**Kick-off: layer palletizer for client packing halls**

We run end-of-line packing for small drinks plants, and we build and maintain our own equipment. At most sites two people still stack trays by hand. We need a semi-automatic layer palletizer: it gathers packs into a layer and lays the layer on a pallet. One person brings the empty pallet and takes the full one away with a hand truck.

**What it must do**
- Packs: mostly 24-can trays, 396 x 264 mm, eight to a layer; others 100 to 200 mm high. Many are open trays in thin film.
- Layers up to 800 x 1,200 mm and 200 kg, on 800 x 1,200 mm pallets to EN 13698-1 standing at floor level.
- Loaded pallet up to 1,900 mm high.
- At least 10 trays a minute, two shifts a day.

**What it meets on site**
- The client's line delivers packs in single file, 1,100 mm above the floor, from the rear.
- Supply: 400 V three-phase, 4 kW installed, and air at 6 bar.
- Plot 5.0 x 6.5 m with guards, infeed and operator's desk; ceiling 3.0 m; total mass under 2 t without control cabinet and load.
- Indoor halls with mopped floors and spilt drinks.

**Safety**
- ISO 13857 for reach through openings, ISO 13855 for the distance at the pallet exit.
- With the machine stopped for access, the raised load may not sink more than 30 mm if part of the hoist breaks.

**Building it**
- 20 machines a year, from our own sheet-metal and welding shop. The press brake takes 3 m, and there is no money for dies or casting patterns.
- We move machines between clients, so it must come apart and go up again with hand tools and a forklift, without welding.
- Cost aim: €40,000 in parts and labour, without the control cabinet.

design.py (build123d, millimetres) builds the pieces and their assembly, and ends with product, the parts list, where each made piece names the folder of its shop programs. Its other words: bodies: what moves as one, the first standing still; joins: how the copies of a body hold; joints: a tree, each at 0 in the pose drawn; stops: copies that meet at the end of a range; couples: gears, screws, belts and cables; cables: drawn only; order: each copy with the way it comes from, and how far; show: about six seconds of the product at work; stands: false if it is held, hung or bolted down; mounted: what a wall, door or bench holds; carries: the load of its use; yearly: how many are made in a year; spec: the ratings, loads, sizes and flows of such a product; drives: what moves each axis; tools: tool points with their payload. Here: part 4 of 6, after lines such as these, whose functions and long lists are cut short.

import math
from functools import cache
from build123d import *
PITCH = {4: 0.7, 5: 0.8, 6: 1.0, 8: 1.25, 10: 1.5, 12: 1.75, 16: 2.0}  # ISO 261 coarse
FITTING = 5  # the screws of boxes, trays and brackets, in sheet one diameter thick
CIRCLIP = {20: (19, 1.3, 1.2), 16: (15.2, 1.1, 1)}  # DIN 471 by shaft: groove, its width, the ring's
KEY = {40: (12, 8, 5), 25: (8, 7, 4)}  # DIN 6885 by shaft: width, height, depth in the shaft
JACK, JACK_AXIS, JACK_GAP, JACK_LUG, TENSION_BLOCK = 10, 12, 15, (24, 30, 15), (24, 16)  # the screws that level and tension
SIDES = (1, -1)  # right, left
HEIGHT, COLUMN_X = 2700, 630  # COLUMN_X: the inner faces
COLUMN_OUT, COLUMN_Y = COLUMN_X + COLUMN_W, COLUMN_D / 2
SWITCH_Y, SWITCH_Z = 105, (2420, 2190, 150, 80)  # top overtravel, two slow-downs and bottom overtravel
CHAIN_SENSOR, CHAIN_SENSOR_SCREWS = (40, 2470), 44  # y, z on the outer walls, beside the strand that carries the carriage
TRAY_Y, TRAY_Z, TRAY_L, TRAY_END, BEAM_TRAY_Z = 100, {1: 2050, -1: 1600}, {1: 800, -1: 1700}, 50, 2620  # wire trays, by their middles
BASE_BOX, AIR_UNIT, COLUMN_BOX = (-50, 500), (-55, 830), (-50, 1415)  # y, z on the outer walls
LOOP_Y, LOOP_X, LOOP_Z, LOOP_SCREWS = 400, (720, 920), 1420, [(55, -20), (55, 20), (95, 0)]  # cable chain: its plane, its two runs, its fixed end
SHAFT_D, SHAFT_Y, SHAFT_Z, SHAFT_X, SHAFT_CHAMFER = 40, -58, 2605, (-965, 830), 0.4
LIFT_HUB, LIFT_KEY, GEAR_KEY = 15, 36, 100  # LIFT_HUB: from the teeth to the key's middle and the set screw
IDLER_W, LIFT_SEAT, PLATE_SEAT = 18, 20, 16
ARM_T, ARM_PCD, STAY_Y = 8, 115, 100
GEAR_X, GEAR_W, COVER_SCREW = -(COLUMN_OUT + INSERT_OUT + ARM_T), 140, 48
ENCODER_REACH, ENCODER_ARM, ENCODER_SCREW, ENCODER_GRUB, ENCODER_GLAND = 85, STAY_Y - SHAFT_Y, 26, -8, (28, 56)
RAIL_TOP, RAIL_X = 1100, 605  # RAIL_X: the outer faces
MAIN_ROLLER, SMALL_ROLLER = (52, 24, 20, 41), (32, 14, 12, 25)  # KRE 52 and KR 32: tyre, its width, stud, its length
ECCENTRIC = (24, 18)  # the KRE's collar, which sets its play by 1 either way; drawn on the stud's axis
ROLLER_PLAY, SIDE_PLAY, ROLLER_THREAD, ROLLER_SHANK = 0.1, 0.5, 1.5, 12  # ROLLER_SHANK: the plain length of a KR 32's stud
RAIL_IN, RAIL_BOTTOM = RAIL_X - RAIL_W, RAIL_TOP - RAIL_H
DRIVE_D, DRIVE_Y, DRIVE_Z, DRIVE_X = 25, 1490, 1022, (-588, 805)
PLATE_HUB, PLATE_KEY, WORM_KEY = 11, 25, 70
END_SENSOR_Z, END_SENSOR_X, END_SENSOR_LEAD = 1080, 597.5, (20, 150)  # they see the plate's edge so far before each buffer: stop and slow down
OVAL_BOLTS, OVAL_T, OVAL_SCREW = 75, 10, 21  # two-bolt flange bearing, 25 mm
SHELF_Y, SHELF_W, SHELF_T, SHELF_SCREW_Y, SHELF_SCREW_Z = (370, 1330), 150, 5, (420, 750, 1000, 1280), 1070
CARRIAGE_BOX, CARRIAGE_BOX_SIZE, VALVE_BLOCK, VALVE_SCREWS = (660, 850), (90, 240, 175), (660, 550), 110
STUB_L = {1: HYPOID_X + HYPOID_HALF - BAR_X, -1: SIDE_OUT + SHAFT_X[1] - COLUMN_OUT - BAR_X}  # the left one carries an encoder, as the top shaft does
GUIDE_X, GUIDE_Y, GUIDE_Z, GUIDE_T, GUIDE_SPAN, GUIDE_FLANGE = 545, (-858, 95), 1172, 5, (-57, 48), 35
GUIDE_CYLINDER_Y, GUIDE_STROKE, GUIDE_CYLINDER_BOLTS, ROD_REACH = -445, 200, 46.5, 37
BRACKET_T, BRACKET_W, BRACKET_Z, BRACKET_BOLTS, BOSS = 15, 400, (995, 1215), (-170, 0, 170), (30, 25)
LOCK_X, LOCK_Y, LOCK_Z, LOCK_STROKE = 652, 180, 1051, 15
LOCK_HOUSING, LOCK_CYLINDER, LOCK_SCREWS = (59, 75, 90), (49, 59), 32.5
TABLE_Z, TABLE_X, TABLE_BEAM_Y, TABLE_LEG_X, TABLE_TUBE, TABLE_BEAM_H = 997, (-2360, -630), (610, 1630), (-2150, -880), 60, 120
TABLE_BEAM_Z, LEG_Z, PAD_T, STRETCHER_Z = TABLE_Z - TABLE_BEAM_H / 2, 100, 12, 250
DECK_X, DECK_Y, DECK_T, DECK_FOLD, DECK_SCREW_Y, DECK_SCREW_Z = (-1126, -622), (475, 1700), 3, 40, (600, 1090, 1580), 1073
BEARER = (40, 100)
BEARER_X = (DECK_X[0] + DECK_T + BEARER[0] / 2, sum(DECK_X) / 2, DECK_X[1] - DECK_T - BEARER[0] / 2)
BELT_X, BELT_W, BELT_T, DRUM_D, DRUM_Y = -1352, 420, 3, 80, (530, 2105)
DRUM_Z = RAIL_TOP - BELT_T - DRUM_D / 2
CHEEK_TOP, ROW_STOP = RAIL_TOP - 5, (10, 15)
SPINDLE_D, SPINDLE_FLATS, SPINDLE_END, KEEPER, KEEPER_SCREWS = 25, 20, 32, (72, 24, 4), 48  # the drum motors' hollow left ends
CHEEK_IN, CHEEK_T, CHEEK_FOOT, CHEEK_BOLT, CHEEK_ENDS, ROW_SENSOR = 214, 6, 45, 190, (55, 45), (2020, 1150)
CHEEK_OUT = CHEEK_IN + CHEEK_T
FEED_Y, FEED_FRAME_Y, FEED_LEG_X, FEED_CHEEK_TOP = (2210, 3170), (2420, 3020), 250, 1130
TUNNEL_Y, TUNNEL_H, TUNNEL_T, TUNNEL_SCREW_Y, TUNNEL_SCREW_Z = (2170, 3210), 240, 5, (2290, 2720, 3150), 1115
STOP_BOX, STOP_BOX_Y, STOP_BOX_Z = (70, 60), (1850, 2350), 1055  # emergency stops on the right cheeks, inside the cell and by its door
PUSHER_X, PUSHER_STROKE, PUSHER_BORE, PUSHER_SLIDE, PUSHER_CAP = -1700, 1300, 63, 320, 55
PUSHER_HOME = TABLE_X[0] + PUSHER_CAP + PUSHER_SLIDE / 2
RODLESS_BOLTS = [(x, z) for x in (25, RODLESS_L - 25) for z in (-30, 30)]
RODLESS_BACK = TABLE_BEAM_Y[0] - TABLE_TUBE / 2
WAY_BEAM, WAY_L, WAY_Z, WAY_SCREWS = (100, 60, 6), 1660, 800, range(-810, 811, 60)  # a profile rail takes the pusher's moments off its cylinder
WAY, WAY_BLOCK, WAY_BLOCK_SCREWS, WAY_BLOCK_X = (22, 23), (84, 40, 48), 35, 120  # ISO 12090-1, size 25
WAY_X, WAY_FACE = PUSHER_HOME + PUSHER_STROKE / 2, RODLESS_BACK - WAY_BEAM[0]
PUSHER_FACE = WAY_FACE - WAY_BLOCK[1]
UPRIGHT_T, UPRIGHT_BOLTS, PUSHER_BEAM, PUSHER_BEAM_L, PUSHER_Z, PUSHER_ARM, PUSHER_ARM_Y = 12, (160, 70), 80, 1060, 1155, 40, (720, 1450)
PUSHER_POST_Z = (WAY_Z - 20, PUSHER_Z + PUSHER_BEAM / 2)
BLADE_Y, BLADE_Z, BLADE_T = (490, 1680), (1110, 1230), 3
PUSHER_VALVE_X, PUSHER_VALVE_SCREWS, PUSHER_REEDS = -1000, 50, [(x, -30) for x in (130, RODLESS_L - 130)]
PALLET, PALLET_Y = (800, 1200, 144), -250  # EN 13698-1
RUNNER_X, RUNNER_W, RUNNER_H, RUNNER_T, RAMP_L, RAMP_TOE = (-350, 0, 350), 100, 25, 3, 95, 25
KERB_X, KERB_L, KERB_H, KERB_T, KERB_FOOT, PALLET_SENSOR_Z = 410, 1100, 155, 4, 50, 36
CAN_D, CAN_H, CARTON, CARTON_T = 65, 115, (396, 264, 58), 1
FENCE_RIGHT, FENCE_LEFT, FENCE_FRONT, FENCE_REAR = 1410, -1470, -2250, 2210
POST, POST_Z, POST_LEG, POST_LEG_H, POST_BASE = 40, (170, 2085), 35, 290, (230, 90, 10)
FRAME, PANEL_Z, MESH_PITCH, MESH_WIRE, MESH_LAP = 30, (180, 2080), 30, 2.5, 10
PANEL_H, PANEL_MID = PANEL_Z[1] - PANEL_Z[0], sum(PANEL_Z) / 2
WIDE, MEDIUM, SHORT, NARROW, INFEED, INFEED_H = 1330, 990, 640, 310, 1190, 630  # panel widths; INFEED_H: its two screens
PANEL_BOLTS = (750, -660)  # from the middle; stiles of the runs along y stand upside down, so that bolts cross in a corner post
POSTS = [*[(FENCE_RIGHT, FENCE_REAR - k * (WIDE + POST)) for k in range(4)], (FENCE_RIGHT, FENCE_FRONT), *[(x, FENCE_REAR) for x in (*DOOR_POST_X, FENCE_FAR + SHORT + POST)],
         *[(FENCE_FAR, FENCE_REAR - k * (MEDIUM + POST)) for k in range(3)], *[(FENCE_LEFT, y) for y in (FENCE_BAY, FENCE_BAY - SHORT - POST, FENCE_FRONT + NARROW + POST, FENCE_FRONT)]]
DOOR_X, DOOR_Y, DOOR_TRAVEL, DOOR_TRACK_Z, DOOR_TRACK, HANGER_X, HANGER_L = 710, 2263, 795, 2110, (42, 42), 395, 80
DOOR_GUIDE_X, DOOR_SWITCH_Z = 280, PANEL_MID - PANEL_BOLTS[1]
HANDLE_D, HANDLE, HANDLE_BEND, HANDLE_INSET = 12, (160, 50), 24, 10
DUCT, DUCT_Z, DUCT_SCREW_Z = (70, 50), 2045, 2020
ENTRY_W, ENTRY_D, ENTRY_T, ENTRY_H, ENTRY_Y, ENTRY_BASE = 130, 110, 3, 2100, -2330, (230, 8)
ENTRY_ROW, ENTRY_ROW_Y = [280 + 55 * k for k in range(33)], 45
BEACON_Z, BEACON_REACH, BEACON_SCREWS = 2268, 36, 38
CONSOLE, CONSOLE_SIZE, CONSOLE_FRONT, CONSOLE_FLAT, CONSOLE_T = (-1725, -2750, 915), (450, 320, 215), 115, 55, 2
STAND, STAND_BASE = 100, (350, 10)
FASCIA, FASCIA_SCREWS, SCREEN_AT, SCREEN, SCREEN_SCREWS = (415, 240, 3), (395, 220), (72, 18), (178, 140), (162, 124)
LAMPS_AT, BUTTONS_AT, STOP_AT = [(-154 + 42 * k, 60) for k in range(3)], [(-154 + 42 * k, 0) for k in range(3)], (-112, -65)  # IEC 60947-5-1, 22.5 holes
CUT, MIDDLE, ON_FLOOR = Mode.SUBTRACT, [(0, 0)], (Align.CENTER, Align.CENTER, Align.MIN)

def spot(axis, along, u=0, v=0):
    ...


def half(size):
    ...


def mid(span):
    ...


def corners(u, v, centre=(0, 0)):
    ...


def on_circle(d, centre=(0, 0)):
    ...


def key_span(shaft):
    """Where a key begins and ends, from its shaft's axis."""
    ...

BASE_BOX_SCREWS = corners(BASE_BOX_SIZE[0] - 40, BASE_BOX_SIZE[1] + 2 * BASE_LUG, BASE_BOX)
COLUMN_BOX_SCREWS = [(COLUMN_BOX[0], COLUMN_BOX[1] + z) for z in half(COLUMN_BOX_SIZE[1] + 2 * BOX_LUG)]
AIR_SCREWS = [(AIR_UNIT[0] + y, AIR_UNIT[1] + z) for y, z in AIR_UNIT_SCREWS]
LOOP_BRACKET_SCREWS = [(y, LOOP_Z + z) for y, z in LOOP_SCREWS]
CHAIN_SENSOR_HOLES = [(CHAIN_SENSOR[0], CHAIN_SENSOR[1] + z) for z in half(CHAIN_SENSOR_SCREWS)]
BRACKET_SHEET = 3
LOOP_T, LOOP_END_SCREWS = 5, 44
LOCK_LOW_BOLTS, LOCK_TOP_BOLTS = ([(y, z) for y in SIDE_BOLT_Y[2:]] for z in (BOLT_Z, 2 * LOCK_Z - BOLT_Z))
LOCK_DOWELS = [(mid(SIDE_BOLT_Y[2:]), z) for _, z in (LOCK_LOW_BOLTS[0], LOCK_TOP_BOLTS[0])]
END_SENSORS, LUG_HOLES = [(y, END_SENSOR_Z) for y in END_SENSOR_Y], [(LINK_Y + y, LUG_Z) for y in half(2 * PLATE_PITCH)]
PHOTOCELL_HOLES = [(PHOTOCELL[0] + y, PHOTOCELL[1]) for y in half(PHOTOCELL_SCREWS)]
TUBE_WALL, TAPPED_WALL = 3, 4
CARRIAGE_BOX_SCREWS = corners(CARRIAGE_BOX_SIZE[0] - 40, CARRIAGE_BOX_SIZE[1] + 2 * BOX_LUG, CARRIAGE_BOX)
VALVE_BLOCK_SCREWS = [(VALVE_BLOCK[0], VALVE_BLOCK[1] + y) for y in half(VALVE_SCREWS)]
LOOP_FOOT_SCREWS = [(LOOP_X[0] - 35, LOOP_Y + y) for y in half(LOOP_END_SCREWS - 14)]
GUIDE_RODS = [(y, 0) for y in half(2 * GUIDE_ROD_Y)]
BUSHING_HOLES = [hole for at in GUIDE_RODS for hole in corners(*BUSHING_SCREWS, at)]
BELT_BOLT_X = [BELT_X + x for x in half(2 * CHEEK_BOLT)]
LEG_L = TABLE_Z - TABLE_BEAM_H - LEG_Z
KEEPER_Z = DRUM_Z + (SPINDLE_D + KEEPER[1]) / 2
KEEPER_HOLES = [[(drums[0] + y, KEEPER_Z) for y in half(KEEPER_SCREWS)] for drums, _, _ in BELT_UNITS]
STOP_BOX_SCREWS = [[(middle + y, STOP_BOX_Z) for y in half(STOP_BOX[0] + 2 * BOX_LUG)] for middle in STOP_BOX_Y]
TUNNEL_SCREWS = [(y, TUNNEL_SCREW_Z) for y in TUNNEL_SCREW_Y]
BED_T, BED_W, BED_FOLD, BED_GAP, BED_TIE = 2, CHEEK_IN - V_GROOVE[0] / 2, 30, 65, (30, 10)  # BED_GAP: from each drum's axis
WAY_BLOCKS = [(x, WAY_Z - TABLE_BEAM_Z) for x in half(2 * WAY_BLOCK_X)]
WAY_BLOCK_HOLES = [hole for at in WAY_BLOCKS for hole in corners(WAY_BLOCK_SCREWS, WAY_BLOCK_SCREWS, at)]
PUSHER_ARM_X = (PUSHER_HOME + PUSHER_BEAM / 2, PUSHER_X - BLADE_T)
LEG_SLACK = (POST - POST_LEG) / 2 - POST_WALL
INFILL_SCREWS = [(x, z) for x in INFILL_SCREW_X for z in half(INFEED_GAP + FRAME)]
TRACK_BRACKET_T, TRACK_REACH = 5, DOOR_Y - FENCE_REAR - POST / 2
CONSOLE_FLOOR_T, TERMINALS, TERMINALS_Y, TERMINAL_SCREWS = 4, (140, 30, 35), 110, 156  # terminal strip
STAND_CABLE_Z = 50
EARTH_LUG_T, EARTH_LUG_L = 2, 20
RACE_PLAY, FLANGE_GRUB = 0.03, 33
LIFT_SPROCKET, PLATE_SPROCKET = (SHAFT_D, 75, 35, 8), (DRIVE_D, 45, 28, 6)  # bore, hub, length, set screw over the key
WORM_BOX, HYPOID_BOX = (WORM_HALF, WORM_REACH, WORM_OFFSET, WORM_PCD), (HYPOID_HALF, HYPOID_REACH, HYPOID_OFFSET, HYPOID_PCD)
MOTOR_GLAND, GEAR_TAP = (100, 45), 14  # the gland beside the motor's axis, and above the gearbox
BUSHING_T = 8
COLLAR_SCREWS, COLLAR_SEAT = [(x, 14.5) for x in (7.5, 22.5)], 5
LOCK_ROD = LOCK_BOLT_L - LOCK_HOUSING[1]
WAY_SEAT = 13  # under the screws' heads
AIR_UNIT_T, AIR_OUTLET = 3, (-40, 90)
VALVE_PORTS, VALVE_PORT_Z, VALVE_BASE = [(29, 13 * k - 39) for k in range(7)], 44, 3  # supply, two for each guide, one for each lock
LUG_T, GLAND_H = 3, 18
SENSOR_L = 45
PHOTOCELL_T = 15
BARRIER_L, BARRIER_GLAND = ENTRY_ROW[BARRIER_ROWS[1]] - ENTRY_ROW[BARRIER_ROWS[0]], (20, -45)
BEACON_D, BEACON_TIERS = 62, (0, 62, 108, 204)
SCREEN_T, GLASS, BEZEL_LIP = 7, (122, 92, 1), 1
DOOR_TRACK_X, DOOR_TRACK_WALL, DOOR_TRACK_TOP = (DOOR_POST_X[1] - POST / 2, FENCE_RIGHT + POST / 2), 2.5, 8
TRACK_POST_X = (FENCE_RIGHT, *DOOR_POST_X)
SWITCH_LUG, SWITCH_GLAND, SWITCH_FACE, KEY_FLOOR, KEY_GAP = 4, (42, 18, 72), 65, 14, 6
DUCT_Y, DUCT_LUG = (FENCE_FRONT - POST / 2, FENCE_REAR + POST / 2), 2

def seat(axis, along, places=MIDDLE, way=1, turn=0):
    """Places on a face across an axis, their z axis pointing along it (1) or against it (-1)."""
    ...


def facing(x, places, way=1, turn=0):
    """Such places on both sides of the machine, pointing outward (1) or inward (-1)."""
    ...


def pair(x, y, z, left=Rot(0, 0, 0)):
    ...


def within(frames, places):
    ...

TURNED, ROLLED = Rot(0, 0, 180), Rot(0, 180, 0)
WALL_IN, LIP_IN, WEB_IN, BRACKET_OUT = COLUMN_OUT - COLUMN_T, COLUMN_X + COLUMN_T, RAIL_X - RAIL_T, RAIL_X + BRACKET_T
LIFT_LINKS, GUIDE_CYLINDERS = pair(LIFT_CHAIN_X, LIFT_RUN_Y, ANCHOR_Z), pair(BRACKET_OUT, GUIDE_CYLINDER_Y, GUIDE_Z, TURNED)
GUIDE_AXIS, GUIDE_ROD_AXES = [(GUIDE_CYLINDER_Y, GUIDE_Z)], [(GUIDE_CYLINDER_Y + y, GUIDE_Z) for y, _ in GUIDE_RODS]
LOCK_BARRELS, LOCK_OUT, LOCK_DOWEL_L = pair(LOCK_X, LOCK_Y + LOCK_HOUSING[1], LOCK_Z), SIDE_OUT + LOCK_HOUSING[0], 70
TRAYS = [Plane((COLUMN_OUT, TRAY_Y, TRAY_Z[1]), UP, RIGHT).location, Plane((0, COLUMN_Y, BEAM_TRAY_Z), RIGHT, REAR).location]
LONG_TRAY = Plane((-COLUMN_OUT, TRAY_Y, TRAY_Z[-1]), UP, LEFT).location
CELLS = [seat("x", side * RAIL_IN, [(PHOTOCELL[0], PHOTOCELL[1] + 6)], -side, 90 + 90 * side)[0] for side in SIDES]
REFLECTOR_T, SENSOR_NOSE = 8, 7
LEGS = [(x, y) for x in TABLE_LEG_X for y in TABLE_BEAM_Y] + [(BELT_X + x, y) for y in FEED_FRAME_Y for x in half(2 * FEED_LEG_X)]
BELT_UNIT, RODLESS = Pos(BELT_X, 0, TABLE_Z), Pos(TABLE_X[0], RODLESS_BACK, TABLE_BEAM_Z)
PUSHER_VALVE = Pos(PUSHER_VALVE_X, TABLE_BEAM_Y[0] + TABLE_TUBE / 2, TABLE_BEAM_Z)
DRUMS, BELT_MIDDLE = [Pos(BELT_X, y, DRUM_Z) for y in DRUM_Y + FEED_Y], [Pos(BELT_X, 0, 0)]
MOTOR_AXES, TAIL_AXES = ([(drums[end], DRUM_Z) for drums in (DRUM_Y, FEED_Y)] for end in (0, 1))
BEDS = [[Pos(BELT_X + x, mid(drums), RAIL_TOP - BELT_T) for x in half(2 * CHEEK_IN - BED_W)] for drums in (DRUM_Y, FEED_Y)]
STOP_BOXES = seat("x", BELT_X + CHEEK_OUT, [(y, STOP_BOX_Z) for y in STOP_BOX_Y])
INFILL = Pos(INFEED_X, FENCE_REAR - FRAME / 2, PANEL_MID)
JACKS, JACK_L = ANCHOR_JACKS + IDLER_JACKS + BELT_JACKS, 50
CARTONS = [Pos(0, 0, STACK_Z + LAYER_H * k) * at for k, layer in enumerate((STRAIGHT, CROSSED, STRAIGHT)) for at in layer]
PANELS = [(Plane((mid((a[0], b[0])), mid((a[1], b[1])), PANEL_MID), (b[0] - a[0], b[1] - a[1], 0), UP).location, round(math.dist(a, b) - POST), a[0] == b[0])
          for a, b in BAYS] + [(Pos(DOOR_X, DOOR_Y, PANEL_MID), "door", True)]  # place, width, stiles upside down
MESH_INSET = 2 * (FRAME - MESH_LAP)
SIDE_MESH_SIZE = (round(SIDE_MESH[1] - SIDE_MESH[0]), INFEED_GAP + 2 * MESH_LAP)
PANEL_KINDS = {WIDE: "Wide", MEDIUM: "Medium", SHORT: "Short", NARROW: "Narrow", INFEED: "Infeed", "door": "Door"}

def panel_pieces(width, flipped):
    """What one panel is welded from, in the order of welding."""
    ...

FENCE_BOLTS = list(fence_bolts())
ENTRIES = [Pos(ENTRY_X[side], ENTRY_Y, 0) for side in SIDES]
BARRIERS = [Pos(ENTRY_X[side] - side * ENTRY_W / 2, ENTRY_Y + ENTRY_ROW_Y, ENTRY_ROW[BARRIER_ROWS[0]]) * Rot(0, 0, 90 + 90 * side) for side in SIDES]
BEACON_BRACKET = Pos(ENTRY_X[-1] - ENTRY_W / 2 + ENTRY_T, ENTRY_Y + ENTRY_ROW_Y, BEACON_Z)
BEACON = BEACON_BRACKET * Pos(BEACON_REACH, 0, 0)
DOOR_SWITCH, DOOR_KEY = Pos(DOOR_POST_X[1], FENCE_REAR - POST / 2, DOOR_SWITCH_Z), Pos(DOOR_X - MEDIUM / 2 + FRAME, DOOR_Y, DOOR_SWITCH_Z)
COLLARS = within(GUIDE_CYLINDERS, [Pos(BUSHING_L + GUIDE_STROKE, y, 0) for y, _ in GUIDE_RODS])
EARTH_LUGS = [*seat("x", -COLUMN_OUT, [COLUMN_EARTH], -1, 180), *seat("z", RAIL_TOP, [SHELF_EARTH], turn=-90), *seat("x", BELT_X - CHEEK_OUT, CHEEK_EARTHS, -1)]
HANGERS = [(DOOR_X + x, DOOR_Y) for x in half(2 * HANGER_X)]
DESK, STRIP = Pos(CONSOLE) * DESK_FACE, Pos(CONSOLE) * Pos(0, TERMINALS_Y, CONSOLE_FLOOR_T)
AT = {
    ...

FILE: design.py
    "Guide cylinder screw": facing(RAIL_X, corners(GUIDE_CYLINDER_BOLTS, GUIDE_CYLINDER_BOLTS, GUIDE_AXIS[0]), -1),
    "Bushing": within(GUIDE_CYLINDERS, [Pos(0, y, 0) for y, _ in GUIDE_RODS]),
    "Bushing screw": within(GUIDE_CYLINDERS, seat("x", BUSHING_T, BUSHING_HOLES)),
    "Right side guide": [Pos(GUIDE_X, *GUIDE_AXIS[0])], "Left side guide": [Pos(-GUIDE_X, *GUIDE_AXIS[0])],
    "Rod boss": facing(GUIDE_X + GUIDE_T, GUIDE_AXIS),
    "Piston nut": facing(GUIDE_X + GUIDE_T + BOSS[1], GUIDE_AXIS),
    "Guide rod": facing(GUIDE_X + GUIDE_T, GUIDE_ROD_AXES),
    "Guide rod screw": facing(GUIDE_X, GUIDE_ROD_AXES, -1),

    "Collar": COLLARS,
    "Collar screw": within(COLLARS, seat("z", COLLAR_SEAT, COLLAR_SCREWS)),
    "Lock housing": pair(LOCK_X, LOCK_Y, LOCK_Z, ROLLED), "Lock bolt": pair(LOCK_X, LOCK_Y, LOCK_Z), "Lock cylinder": LOCK_BARRELS, "Lock piston": LOCK_BARRELS,
    "Lock housing bolt": facing(LOCK_OUT, LOCK_LOW_BOLTS), "Lock top bolt": facing(LOCK_OUT, LOCK_TOP_BOLTS),
    "Lock dowel": facing(LOCK_OUT - LOCK_DOWEL_L, LOCK_DOWELS),
    "Lock cylinder screw": within(LOCK_BARRELS, seat("y", LOCK_CYLINDER[1], corners(LOCK_SCREWS, LOCK_SCREWS))),
    # Boxes, valves and sensors
    "Shelf": [Pos(RAIL_X, 0, RAIL_TOP)],
    "Shelf screw": seat("x", RAIL_X + SHELF_T, [(y, SHELF_SCREW_Z) for y in SHELF_SCREW_Y]),
    "Carriage box": [Pos(*CARRIAGE_BOX, RAIL_TOP)], "Valve block": [Pos(*VALVE_BLOCK, RAIL_TOP)], "Moving loop end": [Pos(LOOP_X[0], LOOP_Y, RAIL_TOP)],
    "Shelf fitting screw": seat("z", RAIL_TOP + LUG_T, CARRIAGE_BOX_SCREWS + LOOP_FOOT_SCREWS) + seat("z", RAIL_TOP + VALVE_BASE, VALVE_BLOCK_SCREWS),
    "End sensor": seat("x", END_SENSOR_X, END_SENSORS),
    "End sensor nut": seat("x", RAIL_X, END_SENSORS),
    "Photocell": CELLS[:1], "Reflector": CELLS[1:],
    "Photocell screw": seat("x", RAIL_IN - PHOTOCELL_T, PHOTOCELL_HOLES, -1),
    "Reflector screw": seat("x", REFLECTOR_T - RAIL_IN, PHOTOCELL_HOLES),
    "Loop bracket": [Pos(COLUMN_OUT, 0, LOOP_Z)],
    "Loop bracket screw": seat("x", COLUMN_OUT + LOOP_T, LOOP_BRACKET_SCREWS),
    "Fixed loop end": [Pos(LOOP_X[1], LOOP_Y, LOOP_Z)],
    "Loop end screw": seat("x", LOOP_X[1] + 20 - LUG_T, [(LOOP_Y + y, LOOP_Z) for y in half(LOOP_END_SCREWS)], -1),
    "Tray": TRAYS, "Long tray": [LONG_TRAY],
    "Tray screw": [tray * Pos(x, 0, 5) for tray, side in zip([*TRAYS, LONG_TRAY], (1, 1, -1)) for x in half(TRAY_L[side] - 2 * TRAY_END)],
    "Base box": [Pos(-COLUMN_OUT, *BASE_BOX)], "Air unit": [Pos(-COLUMN_OUT, *AIR_UNIT)], "Column box": [Pos(COLUMN_OUT, *COLUMN_BOX)],
    "Box screw": seat("x", COLUMN_OUT + LUG_T, COLUMN_BOX_SCREWS) + seat("x", -COLUMN_OUT - LUG_T, BASE_BOX_SCREWS, -1) + seat("x", -COLUMN_OUT - AIR_UNIT_T, AIR_SCREWS, -1),
    "Lift switch": [Pos(COLUMN_X, SWITCH_Y, z) for z in SWITCH_Z],
    "Lift switch screw": seat("x", COLUMN_X - 8, [(SWITCH_Y, z) for z in SWITCH_Z], -1),
    "Chain sensor": pair(WALL_IN, *CHAIN_SENSOR, ROLLED),
    "Chain sensor screw": facing(COLUMN_OUT, CHAIN_SENSOR_HOLES),
    "Earth lug": EARTH_LUGS,
    "Earth screw": within(EARTH_LUGS, [Pos(0, 0, EARTH_LUG_T)]),
    # Table, belt and pusher
    "Table beam": [Pos(TABLE_X[0], y, TABLE_BEAM_Z) for y in TABLE_BEAM_Y],
    "Table leg": seat("z", LEG_Z + LEG_L / 2, LEGS),
    "Leg pad": seat("z", LEG_Z, LEGS),
    "Levelling foot": seat("z", 0, LEGS),
    "Foot nut": seat("z", LEG_Z - PAD_T, LEGS, -1),
    "Table tie": [Pos(x, mid(TABLE_BEAM_Y), STRETCHER_Z) for x in TABLE_LEG_X],
    "Table stretcher": [Pos(mid(TABLE_LEG_X), y, STRETCHER_Z) for y in TABLE_BEAM_Y],
    "Bearer": [Pos(x, mid(DECK_Y), TABLE_Z + BEARER[1] / 2) for x in BEARER_X],
    "Deck": [Pos(mid(DECK_X), mid(DECK_Y), RAIL_TOP)],
    "Deck screw": [at for x, way in zip(DECK_X[::-1], SIDES) for at in seat("x", x, [(y, DECK_SCREW_Z) for y in DECK_SCREW_Y], way)],
    "Feed beam": [Pos(BELT_X, y, TABLE_BEAM_Z) for y in FEED_FRAME_Y],
    "Right belt cheek": [BELT_UNIT], "Left belt cheek": [BELT_UNIT], "Right feed cheek": [BELT_UNIT], "Left feed cheek": [BELT_UNIT],
    "Row stop": [Pos(BELT_X, BLADE_Y[0] - ROW_STOP[0] / 2 - 3, CHEEK_TOP)],
    "Belt bed": BEDS[0], "Feed bed": BEDS[1],
    "Bed tie": [Pos(BELT_X, y, RAIL_TOP - BELT_T - BED_FOLD - BED_TIE[1] / 2) for drums in (DRUM_Y, FEED_Y) for y in (drums[0] + 150, mid(drums), drums[1] - 150)],
    "Motor spindle": DRUMS[:1], "Motor drum": DRUMS[:1], "Feed spindle": DRUMS[2:3], "Feed drum": DRUMS[2:3], "Tail spindle": DRUMS[1::2], "Tail drum": DRUMS[1::2],
    "Drum screw": seat("x", BELT_X + CHEEK_OUT, MOTOR_AXES),
    "Keeper": seat("x", BELT_X - CHEEK_OUT, [(y, KEEPER_Z) for y, _ in MOTOR_AXES], -1),
    "Keeper screw": seat("x", BELT_X - CHEEK_OUT - KEEPER[2], sum(KEEPER_HOLES, []), -1),
    "Take-up bolt": [at for axis in TAIL_AXES for at in within(BELT_MIDDLE, facing(CHEEK_OUT + TENSION_BLOCK[1], [axis]))],
    "Belt": [Pos(BELT_X, mid(DRUM_Y), DRUM_Z)], "Feed belt": [Pos(BELT_X, mid(FEED_Y), DRUM_Z)],
    "Tunnel": [Pos(BELT_X, mid(TUNNEL_Y), RAIL_TOP)],
    "Tunnel screw": within(BELT_MIDDLE, facing(CHEEK_OUT + TUNNEL_T, TUNNEL_SCREWS)),
    "Stop box": STOP_BOXES, "Stop head": within(STOP_BOXES, [Pos(0, 0, STOP_BOX[1])]),
    "Stop box screw": seat("x", BELT_X + CHEEK_OUT + LUG_T, sum(STOP_BOX_SCREWS, [])),
    "Belt unit screw": seat("z", TABLE_Z - TAPPED_WALL, [(x, y) for y in TABLE_BEAM_Y + FEED_FRAME_Y for x in BELT_BOLT_X], -1),
    "Row sensor": seat("x", BELT_X - CHEEK_IN + SENSOR_NOSE, [ROW_SENSOR], -1),
    "Row sensor nut": seat("x", BELT_X - CHEEK_OUT, [ROW_SENSOR], -1),
    "Pusher cylinder": [RODLESS], "Pusher carriage": [Pos(PUSHER_HOME, RODLESS_BACK, TABLE_BEAM_Z)],
    "Pusher cylinder screw": within([RODLESS], seat("y", TAPPED_WALL, RODLESS_BOLTS)),
    "Pusher rail beam": [Pos(WAY_X, RODLESS_BACK - WAY_BEAM[0] / 2, WAY_Z)],
    "Pusher rail": [Pos(WAY_X, WAY_FACE, WAY_Z)],
    "Pusher rail screw": seat("y", WAY_FACE - WAY_SEAT, [(WAY_X + x, WAY_Z) for x in WAY_SCREWS], -1),
    "Pusher block": [Pos(PUSHER_HOME + x, WAY_FACE, WAY_Z) for x, _ in WAY_BLOCKS],
    "Pusher block screw": within([Pos(PUSHER_HOME, PUSHER_FACE, TABLE_BEAM_Z)], seat("y", -UPRIGHT_T, WAY_BLOCK_HOLES, -1)),
    "Pusher upright": [Pos(PUSHER_HOME, PUSHER_FACE, TABLE_BEAM_Z)],
    "Pusher post": [Pos(PUSHER_HOME, PUSHER_FACE - UPRIGHT_T - PUSHER_BEAM / 2, mid(PUSHER_POST_Z))],
    "Upright screw": seat("y", PUSHER_FACE - UPRIGHT_T, corners(*UPRIGHT_BOLTS, (PUSHER_HOME, TABLE_BEAM_Z)), -1),
    "Pusher beam": [Pos(PUSHER_HOME, PUSHER_FACE + PUSHER_BEAM_L / 2, PUSHER_Z)],
    "Pusher arm": [Pos(mid(PUSHER_ARM_X), y, PUSHER_Z) for y in PUSHER_ARM_Y],
    "Pusher blade": [Pos(PUSHER_X, mid(BLADE_Y), mid(BLADE_Z))],
    "Pusher valve": [PUSHER_VALVE],
    "Pusher valve screw": within([PUSHER_VALVE], seat("y", 26, [(x, 0) for x in half(PUSHER_VALVE_SCREWS)])),
    # Pallet station and load
    "Runner": [Pos(x, PALLET_Y, 0) for x in RUNNER_X],
    "Ramp": [Pos(x, PALLET_Y - PALLET[1] / 2, 0) for x in RUNNER_X],
    "Pallet stop": [Pos(x, PALLET_Y + PALLET[1] / 2, 0) for x in RUNNER_X],
    "Pallet guide": pair(KERB_X, PALLET_Y, 0, TURNED),
    "Pallet sensor": seat("x", -KERB_X, [(PALLET_Y, PALLET_SENSOR_Z)], -1),
    "Pallet sensor nut": seat("x", -KERB_X - KERB_T, [(PALLET_Y, PALLET_SENSOR_Z)], -1),
    "Pallet": [Pos(0, PALLET_Y, RUNNER_H)],
    "Carton": CARTONS,
    "Cans": within(CARTONS, [Pos(0, 0, CARTON_T)]),
    # Guards
    "Post": seat("z", 0, POSTS),
    "Post leg": seat("z", POST_BASE[2] + POST_LEG_H / 2, [(x + LEG_SLACK, y + LEG_SLACK) for x, y in POSTS]),  # clamped into a corner of the post for welding
    "Post base": [Pos(x, y, 0) * Rot(0, 0, 90 * (y in (FENCE_FRONT, FENCE_REAR))) for x, y in POSTS],
    "Post sleeve": [head * Pos(0, 0, -FRAME - POST) for name, head, _ in FENCE_BOLTS if name != "Entrance bolt"] + within([DOOR_SWITCH], seat("y", 0)),
    "Post cap": seat("z", POST_Z[1], POSTS),
    **{name: [head for n, head, _ in FENCE_BOLTS if n == name] for name in ("Long fence bolt", "Fence bolt", "Entrance bolt")},
    "Fence nut": [nut for _, _, nut in FENCE_BOLTS],
    "Track bracket": [Pos(x, FENCE_REAR + POST / 2, DOOR_TRACK_Z + DOOR_TRACK[1]) for x in TRACK_POST_X],
    "Door track": [Pos(0, DOOR_Y, DOOR_TRACK_Z)],
    "Door track screw": seat("z", DOOR_TRACK_Z + DOOR_TRACK[1] + TRACK_BRACKET_T, [(x, DOOR_Y) for x in TRACK_POST_X]),
    "Hanger": seat("z", DOOR_TRACK_Z, HANGERS),
    "Hanger nut": seat("z", PANEL_Z[1] - FRAME, HANGERS, -1),
    "Door guide": [Pos(DOOR_GUIDE_X, DOOR_Y, 0)],
    "Door handle": [Pos(DOOR_X - MEDIUM / 2 + HANDLE_INSET, DOOR_Y + FRAME / 2, PANEL_MID - HANDLE[0] / 2)],
    "Infill": [INFILL],
    "Infill screw": within([INFILL], seat("y", -TUNNEL_T, INFILL_SCREWS, -1)),
    "Door switch": [DOOR_SWITCH],
    "Door switch bolt": within([DOOR_SWITCH], seat("y", -SWITCH_LUG, way=-1)),
    "Door key": [DOOR_KEY],
    "Door key bolt": within([DOOR_KEY], seat("x", -FRAME, way=-1)),
    "Interlock nut": within([DOOR_SWITCH], seat("y", POST)) + within([DOOR_KEY], seat("x", KEY_FLOOR)),
    "Duct": [Pos(FENCE_RIGHT + POST / 2, 0, 0)],
    "Duct screw": seat("x", FENCE_RIGHT + POST / 2 + DUCT_LUG, [(y, DUCT_SCREW_Z) for _, y in POSTS[:5]]),
    "Entrance post": ENTRIES,
    "Entrance base": within(ENTRIES, [Pos(0, ENTRY_D / 2, 0)]),
    "Light barrier": BARRIERS,
    "Barrier screw": within(BARRIERS, seat("x", -ENTRY_T, [(0, 0), (0, BARRIER_L)], -1)),
    "Beacon bracket": [BEACON_BRACKET],
    "Beacon bracket screw": within([BEACON_BRACKET], seat("x", -ENTRY_T, [(0, z - BEACON_Z) for z in ENTRY_ROW[-2:]], -1)),
    "Beacon bracket nut": within([BEACON_BRACKET], seat("x", BRACKET_SHEET, [(0, z - BEACON_Z) for z in ENTRY_ROW[-2:]])),
    **{name: [BEACON * Pos(0, 0, z)] for name, z in zip(("Beacon base", "Red lamp", "Clear lamp"), BEACON_TIERS)},
    "Beacon screw": within([BEACON], seat("z", -BRACKET_SHEET, [(0, y) for y in half(BEACON_SCREWS)], -1)),
    # Console
    "Console base": [Pos(*CONSOLE[:2], 0)], "Console stand": [Pos(*CONSOLE[:2], 0)], "Console floor": [Pos(CONSOLE)], "Console hood": [Pos(CONSOLE)],
    "Console side": within([Pos(CONSOLE)], pair((CONSOLE_SIZE[0] + CONSOLE_T) / 2, 0, 0)),
    "Gland": seat("y", CONSOLE[1] + STAND / 2, [(CONSOLE[0], STAND_CABLE_Z)]),
    "Terminal strip": [STRIP],
    "Terminal screw": within([STRIP], seat("z", LUG_T, [(x, 0) for x in half(TERMINAL_SCREWS)])),
    "Clinch nut": within([DESK], seat("z", -CONSOLE_T, corners(*FASCIA_SCREWS), -1)),
    "Fascia": [DESK],
    "Fascia screw": within([DESK], seat("z", FASCIA[2], corners(*FASCIA_SCREWS))),
    "Touch panel": [DESK * Pos(*SCREEN_AT, FASCIA[2])], "Touch glass": [DESK * Pos(*SCREEN_AT, FASCIA[2] + SCREEN_T - BEZEL_LIP - GLASS[2])],
    "Touch panel screw": within([DESK], seat("z", 0, corners(*SCREEN_SCREWS, SCREEN_AT), -1)),
    "Lit button": within([DESK], seat("z", FASCIA[2], LAMPS_AT)),
    "Button": within([DESK], seat("z", FASCIA[2], BUTTONS_AT)),
    "Stop button": within([DESK], seat("z", FASCIA[2], [STOP_AT])),
    "Button nut": within([DESK], seat("z", 0, [*LAMPS_AT, *BUTTONS_AT, STOP_AT], -1)),
}

PANEL_COPIES = []
for frame, width, flipped in PANELS:
    PANEL_COPIES.append([])
    for name, at in panel_pieces(width, flipped):
        AT.setdefault(name, []).append(frame * at)
        PANEL_COPIES[-1].append(f"{name}-{len(AT[name])}")
AT["Stile sleeve"] = within(AT["Stile"], seat("z", -FRAME / 2, [(x, 0) for x in PANEL_BOLTS]))

CAP, BUTTON, SUNK, HEX, GRUB = "ISO4762", "ISO7380", "ISO10642", "ISO4017", "ISO4026"
# Class 8.8. The screws and nuts on the carriage, the shafts and the pusher, and the cylinders' rod ends, go in with thread locker.
SCREWS = {
    "Beam bolt": (HEX, 16, 50), "Lid screw": (BUTTON, 6, 16), "Lift sprocket set screw": (GRUB, 8, 12), "Flange screw": (CAP, 12, 30),
    "Flange set screw": (GRUB, 8, 8), "Torque arm screw": (SUNK, 8, 20), "Lift stay bolt": (HEX, 12, 70), "Shaft bolt": (HEX, 16, 40),
    "Cover screw": (CAP, 6, 12), "Encoder set screw": (GRUB, 4, 6), "Encoder screw": (CAP, 4, 8), "Encoder bracket bolt": (HEX, 12, 20),
    "Lift axle bolt": (HEX, 16, 40), "Block bolt": (HEX, 12, 80), "Anchor screw": (SUNK, 10, 100), "Lift link screw": (CAP, 6, 12),
    "Frame bolt": (HEX, 12, 30), "Strip screw": (SUNK, 5, 14), "Plate sprocket set screw": (GRUB, 6, 6), "Drive bearing screw": (CAP, 8, 20),
    "Drive set screw": (GRUB, 5, 5), "Worm arm screw": (CAP, 8, 16), "Worm stay screw": (CAP, 10, 130), "Plate axle bolt": (HEX, 8, 40),
    "Plate link screw": (SUNK, 5, 20), "Cap screw": (BUTTON, FITTING, 12), "Pivot bearing screw": (CAP, 8, 20), "Pivot set screw": (GRUB, 5, 5),
    "Clamp screw": (CAP, 6, 70), "Bracket bolt": (HEX, 12, 35), "Guide cylinder screw": (CAP, 8, 25), "Bushing screw": (CAP, 5, 20),
    "Guide rod screw": (SUNK, 5, 16), "Lock housing bolt": (HEX, 12, 90), "Lock cylinder screw": (CAP, 5, 70), "Shelf screw": (CAP, FITTING, 10),
    "Shelf fitting screw": (CAP, FITTING, 8), "Photocell screw": (CAP, 4, 20), "Reflector screw": (CAP, 4, 12), "Loop bracket screw": (CAP, FITTING, 10),
    "Loop end screw": (CAP, FITTING, 8), "Tray screw": (BUTTON, FITTING, 10), "Box screw": (CAP, FITTING, 8), "Lift switch screw": (SUNK, 4, 12),
    "Deck screw": (BUTTON, 4, 8), "Drum screw": (BUTTON, 8, 20), "Belt unit screw": (CAP, 6, 10), "Pusher cylinder screw": (CAP, 10, 20),
    "Upright screw": (CAP, 10, 25), "Pusher valve screw": (CAP, 4, 30), "Long fence bolt": (HEX, 8, 110), "Fence bolt": (HEX, 8, 80),
    "Entrance bolt": (HEX, 8, 45), "Door track screw": (HEX, 6, 12), "Door switch bolt": (HEX, 8, 55), "Door key bolt": (HEX, 8, 55),
    "Barrier screw": (CAP, 6, 12), "Beacon bracket screw": (BUTTON, 6, 16), "Beacon screw": (CAP, 4, 12),
    "Fascia screw": (BUTTON, 4, 8), "Touch panel screw": (CAP, 4, 8), "Terminal screw": (CAP, 4, 8), "Collar screw": (CAP, 5, 14), "Earth screw": (CAP, FITTING, 8),
    "Hatch screw": (BUTTON, FITTING, 8), "Chain sensor screw": (CAP, FITTING, 12), "Jack screw": (HEX, JACK, JACK_L), "Lock top bolt": (HEX, 12, 70),
    "Wear strip screw": (SUNK, 5, 16), "Lug screw": (BUTTON, 4, 16), "Bar motor screw": (CAP, 8, 20), "Bar bracket bolt": (HEX, 12, 20),
    "Keeper screw": (BUTTON, 6, 10), "Take-up bolt": (HEX, 8, 35), "Tunnel screw": (BUTTON, FITTING, 10), "Stop box screw": (CAP, FITTING, 8),
    "Pusher rail screw": (CAP, 6, 20), "Pusher block screw": (CAP, 6, 20),
}


# ---- Copies by name ----
def every(*names):
    return [f"{name}-{k + 1}" for name in names for k in range(len(AT[name]))]


def copy_of(k, *names):
    return [f"{name}-{k}" for name in names]


def on(side, *names):
    """The copies on one side; Right or Left is put before the name of a handed piece."""
    found = []
    for name in names:
        copies = every(name) if name in AT else []
        found += copies[:len(copies) // 2] if side > 0 else copies[len(copies) // 2:]
        found += [] if name in AT else [f"{HAND[side].title()} {name}-1"]
    return found


HAND = {1: "right", -1: "left"}

# ---- Pieces ----
S235, S355, C45, STAINLESS = "mild steel S235", "structural steel S355", "steel C45", "stainless steel 304"
GREY, DARK, YELLOW, IVORY, ZINC, BLACKENED = "#b4b4b2 paint", "#55575a paint", "#f2c21c paint", "#e6e6dc paint", "zinc steel", "blackened steel"
BLACK, WHITE = "#1c1c1e plastic", "#efefea plastic"


def made(material, finish, *names):
    return {name: {"folder": name.lower().replace(" ", "_"), "material": material, "finish": finish} for name in names}


def bought(what, material, finish, grams, *threads, **more):
    return {"bought": what, "material": material, "finish": finish, "grams": grams, **({"threads": sum(threads, [])} if threads else {}), **more}


def thread(axis, d, span, places=MIDDLE, male=False, pitch=None):
    return [{"male": male, "d": d, "pitch": pitch or PITCH[d], "from": list(spot(axis, span[0], *p)), "to": list(spot(axis, span[1], *p))} for p in places]


def standard(what, *names):
    return {name: {"bought": what} for name in names}


def roller(name, size, grams, plain=0):
    return bought(f"sealed track roller {name}", "steel", "steel", grams, thread("z", size[2], (-plain, -size[3]), male=True, pitch=ROLLER_THREAD))


def sprocket_thread(shaft, hub, _, grub):
    return thread("z", grub, (hub / 2, key_span(shaft)[1] + 0.3), [(-LIFT_HUB, 0)])


def barrel_sensor(what):
    return bought(f"{what} M12, 24 V PNP", "brass", "nickel", 30, thread("z", 12, (0, SENSOR_L), male=True, pitch=1))


def button(what, colour, grams):
    return bought(f"{what} 22 mm, 24 V", "PA6", f"{colour} plastic", grams, thread("z", 22, (0, -20), male=True, pitch=1))


def angle_gearmotor(name, what, grams, face, _, __, pcd):
    taps = [thread("x", 8, (way * face, way * (face - GEAR_TAP)), on_circle(pcd)) for way in SIDES]
    return {f"{name} gearmotor": bought(what, "aluminium", "aluminium", grams, *taps), f"{name} output": bought(what, "steel", "steel", 17 * face)}


def drum(name, what, grams, ends=SIDES):
    taps = [thread("x", 8, (way * CHEEK_IN, way * (CHEEK_IN - 16))) for way in ends]
    return {f"{name} spindle": bought(what, "steel", "steel", 1500, *taps), f"{name} drum": bought(what, "steel", "stainless steel", grams)}


LIFT_UNIT = "helical-bevel geared motor with 30 N m brake, 2.2 kW 400 V, 34:1, hollow shaft 40"
ENCODER_UNIT = "hollow-shaft multi-turn absolute encoder 24 V, bore 12"
GUIDE_UNIT = "air cylinder ISO 15552 50 x 200 with two reed switches and two flow restrictors"
LOCK_UNIT = "air cylinder ISO 21287 32 x 15, extended by its spring, with quick-exhaust valve and reed switch"
PUSHER_UNIT = "rodless air cylinder 63 x 1300 with floating driver, end cushions, two reed switches and two flow restrictors"
STOP_UNIT = "emergency stop box IP65, 24 V, two channels"
TRACK_UNIT = "sliding-door track with two hangers and end stops"
BEACON_UNIT = "signal tower 62 mm, 24 V 3 W, red and clear"
PANEL_UNIT = "touch panel 5.7 inch, 24 V 8 W"

PIECES = {
    **made(S235, GREY, "Right column", "Left column", "Right foot", "Left foot", "Head plate", "Stop plate", "Beam", "End plate", "Lid", "Loop bracket",
           "Right rail", "Left rail", "Inner wall", "Backing bar", "Cross tube", "Right end cap", "Left end cap", "Shelf", "Table beam", "Table leg",
           "Table tie", "Table stretcher", "Leg pad", "Bearer", "Pusher beam", "Pusher arm", "Pusher blade", "Console base", "Console stand",
           "Hatch cover", "Feed beam", "Pusher rail beam", "Pusher post"),
    **made(S355, GREY, "Lock rack", "Pusher upright"),
    **made(S355, ZINC, "Right bar stub"),
    **made("wear steel 450 HB", GREY, "Track"),
    **{f"{name} lug": {"folder": "jack_lug", "material": S235, "finish": finish} for name, finish in (("Anchor", "#1c1c1e paint"), ("Idler", GREY))},
    **made(S235, "#1c1c1e paint", "Trolley plate"),
    **made(S235, ZINC, "Torque arm", "Lift stay", "Shaft washer", "Encoder bracket", "Side plate", "Worm arm", "Worm stay", "Bar tube", "Bar arm",
           "Right side guide", "Left side guide", "Rod boss", "Lock housing", "Runner", "Ramp", "Pallet stop", "Post", "Post leg", "Post sleeve", "Post base",
           "Track bracket", "Entrance post", "Entrance base", "Beacon bracket", "Bar motor bracket", "Tension block"),
    **made(S235, BLACKENED, "Trolley block", "Chain anchor", "Nut plate", "Drive block"),
    **made(S235, DARK, "Pallet guide"),
    **made(S235, YELLOW, "Stile", "Stile sleeve", "Mullion", "Transom", "Jamb", "Door handle", *[f"{kind} rail" for kind in PANEL_KINDS.values()]),
    **made(S235, IVORY, "Console hood", "Console side", "Console floor"),
    **made(C45, "nickel", "Top shaft", "Drive shaft", "Left bar stub"),
    **made(C45, BLACKENED, "Lift axle", "Plate axle", "Encoder stub"),
    **made("alloy steel 42CrMo4", "nickel", "Lock bolt"),
    **made("hardened shaft steel", "chrome", "Guide rod"),
    **made(STAINLESS, "stainless steel", "Plate", "Deck", "Right belt cheek", "Left belt cheek", "Belt bed", "Row stop", "Right feed cheek",
           "Left feed cheek", "Feed bed", "Bed tie", "Belt lug", "Keeper"),
    **made("PET", "clear", "Tunnel", "Infill"),
    **made("aluminium 6061-T6", "aluminium", "Guide bracket"),
    **made("aluminium 5052-H32", "#202226 paint", "Fascia"),
    **made("aluminium 6061-T6", "#1c1c1e paint", "Board"),
    **made("HDPE", BLACK, "Guide strip", "Wear strip"),
    **{name: {"bought": f"{kind} M{d}x{length}", "finish": ZINC} for name, (kind, d, length) in SCREWS.items()},
    **standard("ISO2338 10x24", "Beam dowel"), **standard(f"ISO2338 10x{LOCK_DOWEL_L}", "Lock dowel"), **standard("TAPPING 4.8x13", "Duct screw", "Infill screw"),
    **standard("CLINCH M4", "Clinch nut"), **standard("ISO7040 M6", "Beacon bracket nut"),
    "Plate roller washer": bought("thick washer DIN 7989, 13.5 x 24 x 8", "steel", ZINC, 19),
    "Bar pin": bought("slotted spring pin ISO 8752, 8 x 50", "spring steel", BLACKENED, 12),
    **{f"{name} circlip": bought(f"circlip DIN 471, {seat} x {CIRCLIP[seat][2]}", "spring steel", BLACKENED, 1, flexible=True)
       for name, seat in (("Lift", LIFT_SEAT), ("Plate", PLATE_SEAT))},
    **standard("ISO7089 M16", "Beam washer", "Lift axle washer"), **standard("ISO7089 M8", "Plate axle washer"),
    **standard("ISO4032 M16", "Beam nut", "Foot nut"), **standard("ISO4032 M10", "Worm stay nut", "Hanger nut", "Jack nut"), **standard("ISO7040 M8", "Fence nut", "Interlock nut"),
    **standard("ISO4032 M20x1.5", "Main roller nut"), **standard("ISO4035 M12x1.5", "Plate roller nut"), **standard("ISO4035 M16x1.5", "Piston nut"),
    **standard("ISO4035 M12x1", "End sensor nut", "Row sensor nut", "Pallet sensor nut"),
    **{name: bought(f"parallel key DIN 6885 A {KEY[shaft][0]} x {KEY[shaft][1]} x {length}", "steel", "steel", round(0.0075 * KEY[shaft][0] * KEY[shaft][1] * length))
       for name, shaft, length in (("Lift sprocket key", SHAFT_D, LIFT_KEY), ("Lift gear key", SHAFT_D, GEAR_KEY),
                                   ("Plate sprocket key", DRIVE_D, PLATE_KEY), ("Worm key", DRIVE_D, WORM_KEY))},
    **{name: bought("rubber buffer 40 x 40, M8 stud", "rubber NR", "black rubber", 85, thread("z", 8, (0, -16), male=True)) for name in ("Lower buffer", "Upper buffer")},
    "Plate buffer": bought("rubber buffer 20 x 30, M6 stud", "rubber NR", "black rubber", 18, thread("z", 6, (0, -8), male=True)),
    "Main roller": roller("KRE 52", MAIN_ROLLER, 490, ECCENTRIC[1]), **{f"{name} roller": roller("KR 32", SMALL_ROLLER, 105, ROLLER_SHANK) for name in ("Side", "Plate")},
    "Flange bearing": bought("flange bearing unit UCFC 208", "cast iron", "black paint", 1500),
    "Flange insert": bought("flange bearing unit UCFC 208", "steel", "steel", 450, thread("y", 8, (26.5, SHAFT_D / 2), [(0, FLANGE_GRUB)])),
    **{f"{name} bearing": bought("two-bolt flange bearing unit UFL 005", "zinc", "black paint", 130) for name in ("Drive", "Pivot")},
    **{f"{name} insert": bought("two-bolt flange bearing unit UFL 005", "steel", "steel", 110, thread("y", 5, (17, DRIVE_D / 2), [(0, OVAL_SCREW)]))
       for name in ("Drive", "Pivot")},
    "Lift sprocket": bought("sprocket 12B-1, 19 hardened teeth, bore 40, keyway in line with a tooth", "steel", "steel", 1300, sprocket_thread(*LIFT_SPROCKET)),
    "Plate sprocket": bought("sprocket 08B-1, 15 hardened teeth, bore 25, keyway in line with a tooth", "steel", "steel", 300, sprocket_thread(*PLATE_SPROCKET)),
    "Lift idler": bought("idler sprocket 12B-1, 19 teeth, with ball bearing", "steel", "steel", 780),
    "Lift idler ring": bought("idler sprocket 12B-1, 19 teeth, with ball bearing", "steel", "steel", 60),
    "Plate idler": bought("idler sprocket 08B-1, 15 teeth, with ball bearing", "steel", "steel", 150),
    "Plate idler ring": bought("idler sprocket 08B-1, 15 teeth, with ball bearing", "steel", "steel", 40),
    "Lift chain": bought("roller chain ISO 606 12B-1, 282 links", "steel", BLACKENED, 6200),
    "Plate chain": bought("roller chain ISO 606 08B-1, 380 links", "steel", BLACKENED, 3400),
    "Lift link": bought("attachment links 12B-1 K1, a pair", "steel", BLACKENED, 120),
    "Plate link": bought("attachment links 08B-1 M1, upright lugs on both sides, a pair", "steel", BLACKENED, 25),
    "Lift gearmotor": bought(LIFT_UNIT, "cast iron", "#6f8796 paint", 50000, thread("x", 8, (0, -16), on_circle(ARM_PCD)),
                             thread("x", 6, (-GEAR_W, 12 - GEAR_W), [(0, z) for z in half(2 * COVER_SCREW)])),
    "Lift output": bought(LIFT_UNIT, "steel", "steel", 1850),
    "Shaft cover": bought("hollow-shaft cover for the gearmotor", "PA6", "#6f8796 plastic", 60),
    **angle_gearmotor("Plate", "worm geared motor with brake, size 50, 0.55 kW 400 V, 15:1", 12500, *WORM_BOX),
    **angle_gearmotor("Bar", "helical-hypoid geared motor with 7.5 N m brake, size 63, gears for 230 N m, 0.55 kW 400 V, 60:1", 17000, *HYPOID_BOX),

    "Encoder": bought(ENCODER_UNIT, "aluminium", "aluminium", 380, thread("x", 4, (0, 7), [(ENCODER_SCREW, 0)])),
    "Encoder hub": bought(ENCODER_UNIT, "steel", "steel", 70, thread("z", 4, (12, 6), [(ENCODER_GRUB, 0)])),
    "Bar plug": bought("finned tube plug 35", "LDPE", "#a8adb4 plastic", 4, flexible=True),
    "Clamp half": bought("pipe clamp half DIN 3015-1, 35 mm", "PP", WHITE, 30),
    "Guide cylinder": bought(GUIDE_UNIT, "aluminium", "aluminium", 1700, thread("x", 8, (0, 16), corners(GUIDE_CYLINDER_BOLTS, GUIDE_CYLINDER_BOLTS))),
    "Guide piston": bought(GUIDE_UNIT, "steel", "chrome", 850, thread("x", 16, (-ROD_REACH - 32, -ROD_REACH), male=True, pitch=1.5)),
    "Bushing": bought("flanged linear ball bushing LMH 20 LUU", "steel", "steel", 260),
    "Collar": bought("wide clamp collar 20 x 40 x 30", "steel", "#b9a560 paint", 200, thread("z", 5, (-1, -10), COLLAR_SCREWS)),
    "Lock cylinder": bought(LOCK_UNIT, "aluminium", "aluminium", 330),
    "Lock piston": bought(LOCK_UNIT, "steel", "chrome", 90, thread("y", 8, (LOCK_ROD - 14, LOCK_ROD), male=True)),
    "Pusher cylinder": bought(PUSHER_UNIT, "aluminium", "aluminium", 23000, thread("y", 10, (0, -22), RODLESS_BOLTS)),
    "Pusher carriage": bought(PUSHER_UNIT, "aluminium", "aluminium", 4500,
                              thread("y", 10, (PUSHER_FACE - RODLESS_BACK, PUSHER_FACE - RODLESS_BACK + 16), corners(*UPRIGHT_BOLTS))),
    "Pusher rail": bought(f"hardened profile rail, chrome-plated, size 25, {WAY_L} long", "steel", "chrome", 5300),
    "Pusher block": bought("ball runner block, chrome-plated, size 25", "steel", "chrome", 510,
                           thread("y", 6, (-WAY_BLOCK[1], 10 - WAY_BLOCK[1]), corners(WAY_BLOCK_SCREWS, WAY_BLOCK_SCREWS))),
    "Air unit": bought("air service unit G1/2 with 24 V soft-start and dump valve and pressure switch", "aluminium", "#3a3f47 paint", 1600),
    "Valve block": bought("valve terminal 24 V, one 5/2 and one 3/2 valve", "aluminium", "#2c2e32 paint", 800),
    "Pusher valve": bought("5/2 solenoid valve G1/4, 24 V 2 W", "aluminium", "aluminium", 250),
    **drum("Motor", "synchronous drum motor 80 x 420, 0.37 kW 400 V, rubber-lagged, with V-groove and cable gland in its spindle", 7500, SIDES[:1]),
    **drum("Feed", "drum motor 80 x 420, 0.11 kW 400 V, rubber-lagged, with V-groove and cable gland in its spindle", 5000, SIDES[:1]),
    **drum("Tail", "tail drum 80 x 420 with V-groove and ball bearings", 2500),
    "Belt": bought("low-friction conveyor belt 420 x 3 with a K10 guide and a hinged lacing", "rubber", "#f0703c plastic", 5100),
    "Feed belt": bought("high-grip conveyor belt 420 x 3 with a K10 guide and a hinged lacing", "rubber", "#f0703c plastic", 3300),
    "Stop box": bought(STOP_UNIT, "PC", "#f2c21c plastic", 180), "Stop head": bought(STOP_UNIT, "PA6", "#e03a2a plastic", 30),
    "Base box": bought("terminal box IP65 with two keyed sockets and cable glands", "steel", "#b8babb paint", 3200),
    "Column box": bought("terminal box IP65 with cable glands, small", "PC", WHITE, 500),
    "Carriage box": bought("terminal box IP65 with cable glands, large", "PC", WHITE, 1400),
    "Tray": bought("wire cable tray 75 x 55 x 800", "steel", ZINC, 650), "Long tray": bought("wire cable tray 75 x 55 x 1700", "steel", ZINC, 1350),
    "Fixed loop end": bought("cable chain end bracket, fixed", "PA6", BLACK, 60), "Moving loop end": bought("cable chain end bracket, moving", "PA6", BLACK, 90),
    "End sensor": barrel_sensor("inductive switch, range 8 mm,"),
    "Chain sensor": bought("slack-chain switch with sprung shoe and cable gland, 24 V, two channels", "zinc", "#3a3f47 paint", 380,
                           thread("x", FITTING, (0, -10), [(0, z) for z in half(CHAIN_SENSOR_SCREWS)])),
    "Row sensor": barrel_sensor("diffuse photocell"), "Pallet sensor": barrel_sensor("diffuse photocell"),
    "Lift switch": bought("flat inductive switch, range 7 mm, 24 V PNP", "PBT", BLACK, 20),
    "Earth lug": bought("ring lug M5 with toothed washer", "brass", "nickel", 3),
    "Photocell": bought("reflex photocell, 24 V PNP", "ABS", "#d4d4d0 plastic", 40), "Reflector": bought("photocell reflector", "acrylic", WHITE, 15),
    "Levelling foot": bought("levelling foot 80, M16, with fixing lug", "steel", ZINC, 600, thread("z", 16, (LEG_Z + 25, 32), male=True)),
    **{f"{PANEL_KINDS[width]} mesh": bought(f"welded wire mesh 30 x 30 x 2.5, cut to {width - MESH_INSET} x {height - MESH_INSET}", "steel", YELLOW,
                                            round(0.0026 * (width - MESH_INSET) * (height - MESH_INSET)))
       for width, height in ((WIDE, PANEL_H), (MEDIUM, PANEL_H), (SHORT, PANEL_H), (NARROW, PANEL_H), (INFEED, INFEED_H))},
    "Side mesh": bought("welded wire mesh 30 x 30 x 2.5, cut to {} x {}".format(*SIDE_MESH_SIZE), "steel", YELLOW, 770),
    "Post cap": bought("finned tube plug 40 x 40", "LDPE", "#a8adb4 plastic", 5, flexible=True),
    "Door track": bought(TRACK_UNIT, "steel", ZINC, 5500, thread("z", 6, (DOOR_TRACK[1], DOOR_TRACK[1] - DOOR_TRACK_TOP), [(x, 0) for x in TRACK_POST_X])),
    "Hanger": bought(TRACK_UNIT, "steel", ZINC, 400, thread("z", 10, (PANEL_Z[1] - DOOR_TRACK_Z - FRAME - 14, PANEL_Z[1] - DOOR_TRACK_Z), male=True)),
    "Door guide": bought("floor guide for a sliding door", "steel", ZINC, 900),
    "Door switch": bought("tongue safety door switch with spring lock, solenoid release and escape knob, 24 V, two channels", "PBT", "#c8281e plastic", 400),
    "Door key": bought("tongue for the door interlock, with its holder and a padlock eye", "zinc", BLACK, 150),
    "Duct": bought("steel cable duct 70 x 50 with lid and lugs", "steel", "#8f9296 paint", 8350),
    "Light barrier": bought("three-beam safety light barrier, 24 V", "aluminium", "aluminium", 1100, thread("x", 6, (0, 12), [(0, 0), (0, BARRIER_L)])),
    "Beacon base": bought(BEACON_UNIT, "PC", WHITE, 120, thread("z", 4, (0, 10), [(0, y) for y in half(BEACON_SCREWS)])),
    "Red lamp": bought(BEACON_UNIT, "PC", "#e8202a plastic", 60), "Clear lamp": bought(BEACON_UNIT, "PC", WHITE, 110),
    "Touch panel": bought(PANEL_UNIT, "ABS", "#c9ccd0 plastic", 750, thread("z", 4, (0, SCREEN_T - 1), corners(*SCREEN_SCREWS))),
    "Touch glass": bought(PANEL_UNIT, "glass", "#b9d4ee plastic", 20),
    "Lit button": button("illuminated push button", "#1f6fe0", 45), "Button": button("push button", "#4a4c50", 35),
    "Stop button": button("emergency stop button, two channels,", "#e03a2a", 70),
    "Terminal strip": bought("terminal strip, 26 poles with earth terminal", "PA6", "#9a9da2 plastic", 110),
    "Gland": bought("cable gland M20", "PA6", "#9a9da2 plastic", 9, thread("z", 20, (0, -8), male=True, pitch=1.5)),
    "Button nut": bought("ring nut M22 x 1", "PA6", BLACK, 3, thread("z", 22, (0, 7), pitch=1)),
    "Pallet": bought("Euro pallet EN 13698-1", "pine", "#a87848 paint", 23000, prop=True),
    "Carton": bought("cardboard tray for 24 cans", "card", "#3f4a9c paint", 80, prop=True),
    "Cans": bought("24 cans of 0.33 l in film", "aluminium", "aluminium", 8400, prop=True),
}
PIECES["Rod boss"]["threads"] = thread("z", 16, (BOSS[1], 0), pitch=1.5)
PIECES["Top shaft"]["threads"] = thread("x", 16, (SHAFT_X[0], SHAFT_X[0] + 32)) + thread("x", 10, (SHAFT_X[1], SHAFT_X[1] - 20))
PIECES["Left bar stub"]["threads"] = thread("x", 10, (STUB_L[-1], STUB_L[-1] - 20))
PIECES["Console stand"]["threads"] = thread("y", 20, (STAND / 2, STAND / 2 - TUBE_WALL), [(0, STAND_CABLE_Z)], pitch=1.5)
PIECES["Encoder stub"]["threads"] = thread("z", 10, (-16, -4), male=True)

# ---- Bodies and joins ----
TROLLEY = ("Side plate", "Trolley plate", "Trolley block", "Block bolt", "Main roller", "Main roller nut", "Side roller", "Chain anchor", "Anchor screw",
           "Lift link", "Lift link screw", "Nut plate", "Anchor lug")
CARRIAGE = ("Right rail", "Left rail", "Inner wall", "Backing bar", "Cross tube", "Frame bolt", "Plate roller", "Plate roller nut", "Guide strip", "Strip screw",
            "Drive bearing", "Drive bearing screw", "Plate gearmotor", "Worm arm", "Worm arm screw", "Worm stay", "Worm stay screw", "Worm stay nut", "Plate axle",
            "Plate idler ring", "Plate circlip", "Plate axle washer", "Plate axle bolt", "Plate chain", "Right end cap", "Left end cap", "Cap screw", "Plate buffer", "Pivot bearing",
            "Pivot bearing screw", "Bar gearmotor", "Guide bracket", "Bracket bolt", "Guide cylinder", "Guide cylinder screw", "Bushing", "Bushing screw",
            "Lock housing", "Lock cylinder", "Lock housing bolt", "Lock cylinder screw", "Shelf", "Shelf screw", "Carriage box", "Valve block", "Moving loop end",
            "Shelf fitting screw", "End sensor", "End sensor nut", "Photocell", "Reflector", "Photocell screw", "Reflector screw", "Plate roller washer", "Wear strip",
            "Wear strip screw", "Idler lug", "Bar motor bracket", "Bar motor screw", "Bar bracket bolt", "Lock top bolt", "Lock dowel")
ENCODER_CASE, ENCODER_SHAFT = ("Encoder", "Encoder bracket", "Encoder screw", "Encoder bracket bolt"), ("Encoder stub", "Encoder hub", "Encoder set screw")
BODIES = {
    "frame": every("Right foot"),
    "carriage": every(*TROLLEY, *CARRIAGE) + copy_of(2, "Earth lug", "Earth screw", *ENCODER_CASE)
                + [copy for k in range(1, 5) for copy in copy_of(k, "Jack screw", "Jack nut")] + every("Tension block")[:2],
    "top shaft": every("Top shaft", "Lift sprocket", "Lift sprocket key", "Lift gear key", "Lift sprocket set screw", "Flange insert", "Flange set screw",
                       "Lift output", "Shaft washer", "Shaft bolt") + copy_of(1, *ENCODER_SHAFT),
    "plate": every("Plate", "Drive block", "Plate link", "Plate link screw", "Lug screw"),
    "drive shaft": every("Drive shaft", "Plate sprocket", "Plate sprocket key", "Plate sprocket set screw", "Drive insert", "Drive set screw", "Plate output") + ["Worm key-1"],
    "holding bar": every("Bar tube", "Bar plug", "Bar arm", "Right bar stub", "Left bar stub", "Bar pin", "Pivot insert", "Pivot set screw", "Bar output", "Clamp half",
                         "Board", "Clamp screw") + copy_of(2, "Worm key", *ENCODER_SHAFT),
    **{f"{HAND[side]} lift idler": on(side, "Lift idler") for side in SIDES},
    **{f"{HAND[side]} plate idler": on(side, "Plate idler") for side in SIDES},
    **{f"{HAND[side]} guide": on(side, "side guide", "Rod boss", "Piston nut", "Guide piston", "Guide rod", "Guide rod screw", "Collar", "Collar screw") for side in SIDES},
    **{f"{HAND[side]} lock": on(side, "Lock bolt", "Lock piston") for side in SIDES},
    "pusher": every("Pusher carriage", "Pusher upright", "Upright screw", "Pusher beam", "Pusher arm", "Pusher blade", "Pusher post", "Pusher block", "Pusher block screw"),
    "motor drum": every("Motor drum"), "tail drum": ["Tail drum-1"], "feed drum": every("Feed drum"), "feed tail drum": ["Tail drum-2"],
    "door": PANEL_COPIES[-1] + every("Stile sleeve")[-4:] + every("Hanger", "Hanger nut", "Door key", "Door key bolt", "Door handle") + ["Interlock nut-2"],
}


def join(how, these, those):
    return [[a, b, how] for a in these for b in those]


def one_to_one(how, these, those):
    return [[a, b, how] for a, b in zip(every(these), every(those))]


def distance(*copies):
    a, b = (AT[name][int(k) - 1].position for name, k in (copy.rsplit("-", 1) for copy in copies))
    return (a - b).length


def to_nearest(how, these, those):
    return [[copy, min(every(those), key=lambda other: distance(copy, other)), how] for copy in every(these)]


def panel_welds(copies):
    rails, stiles, rest = copies[:2], copies[2:4], copies[4:]
    seats = {"Mullion": rails, "Jamb": every("Transom"), "Side mesh": every("Transom")}
    return join("weld", rails, stiles) + [weld for copy in rest for weld in join("weld", [copy], seats.get(copy.rsplit("-", 1)[0], stiles))]


def belt_welds(unit, name):
    cheeks, beds, ties = every(f"Right {name} cheek", f"Left {name} cheek"), every(f"{name.title()} bed")[::-1], every("Bed tie")[3 * unit:3 * unit + 3]
    pairs = [*zip(beds, cheeks), *zip(every("Belt lug")[2 * unit:], cheeks)]
    return [[*two, "weld"] for two in pairs] + join("weld", ties, cheeks + beds)
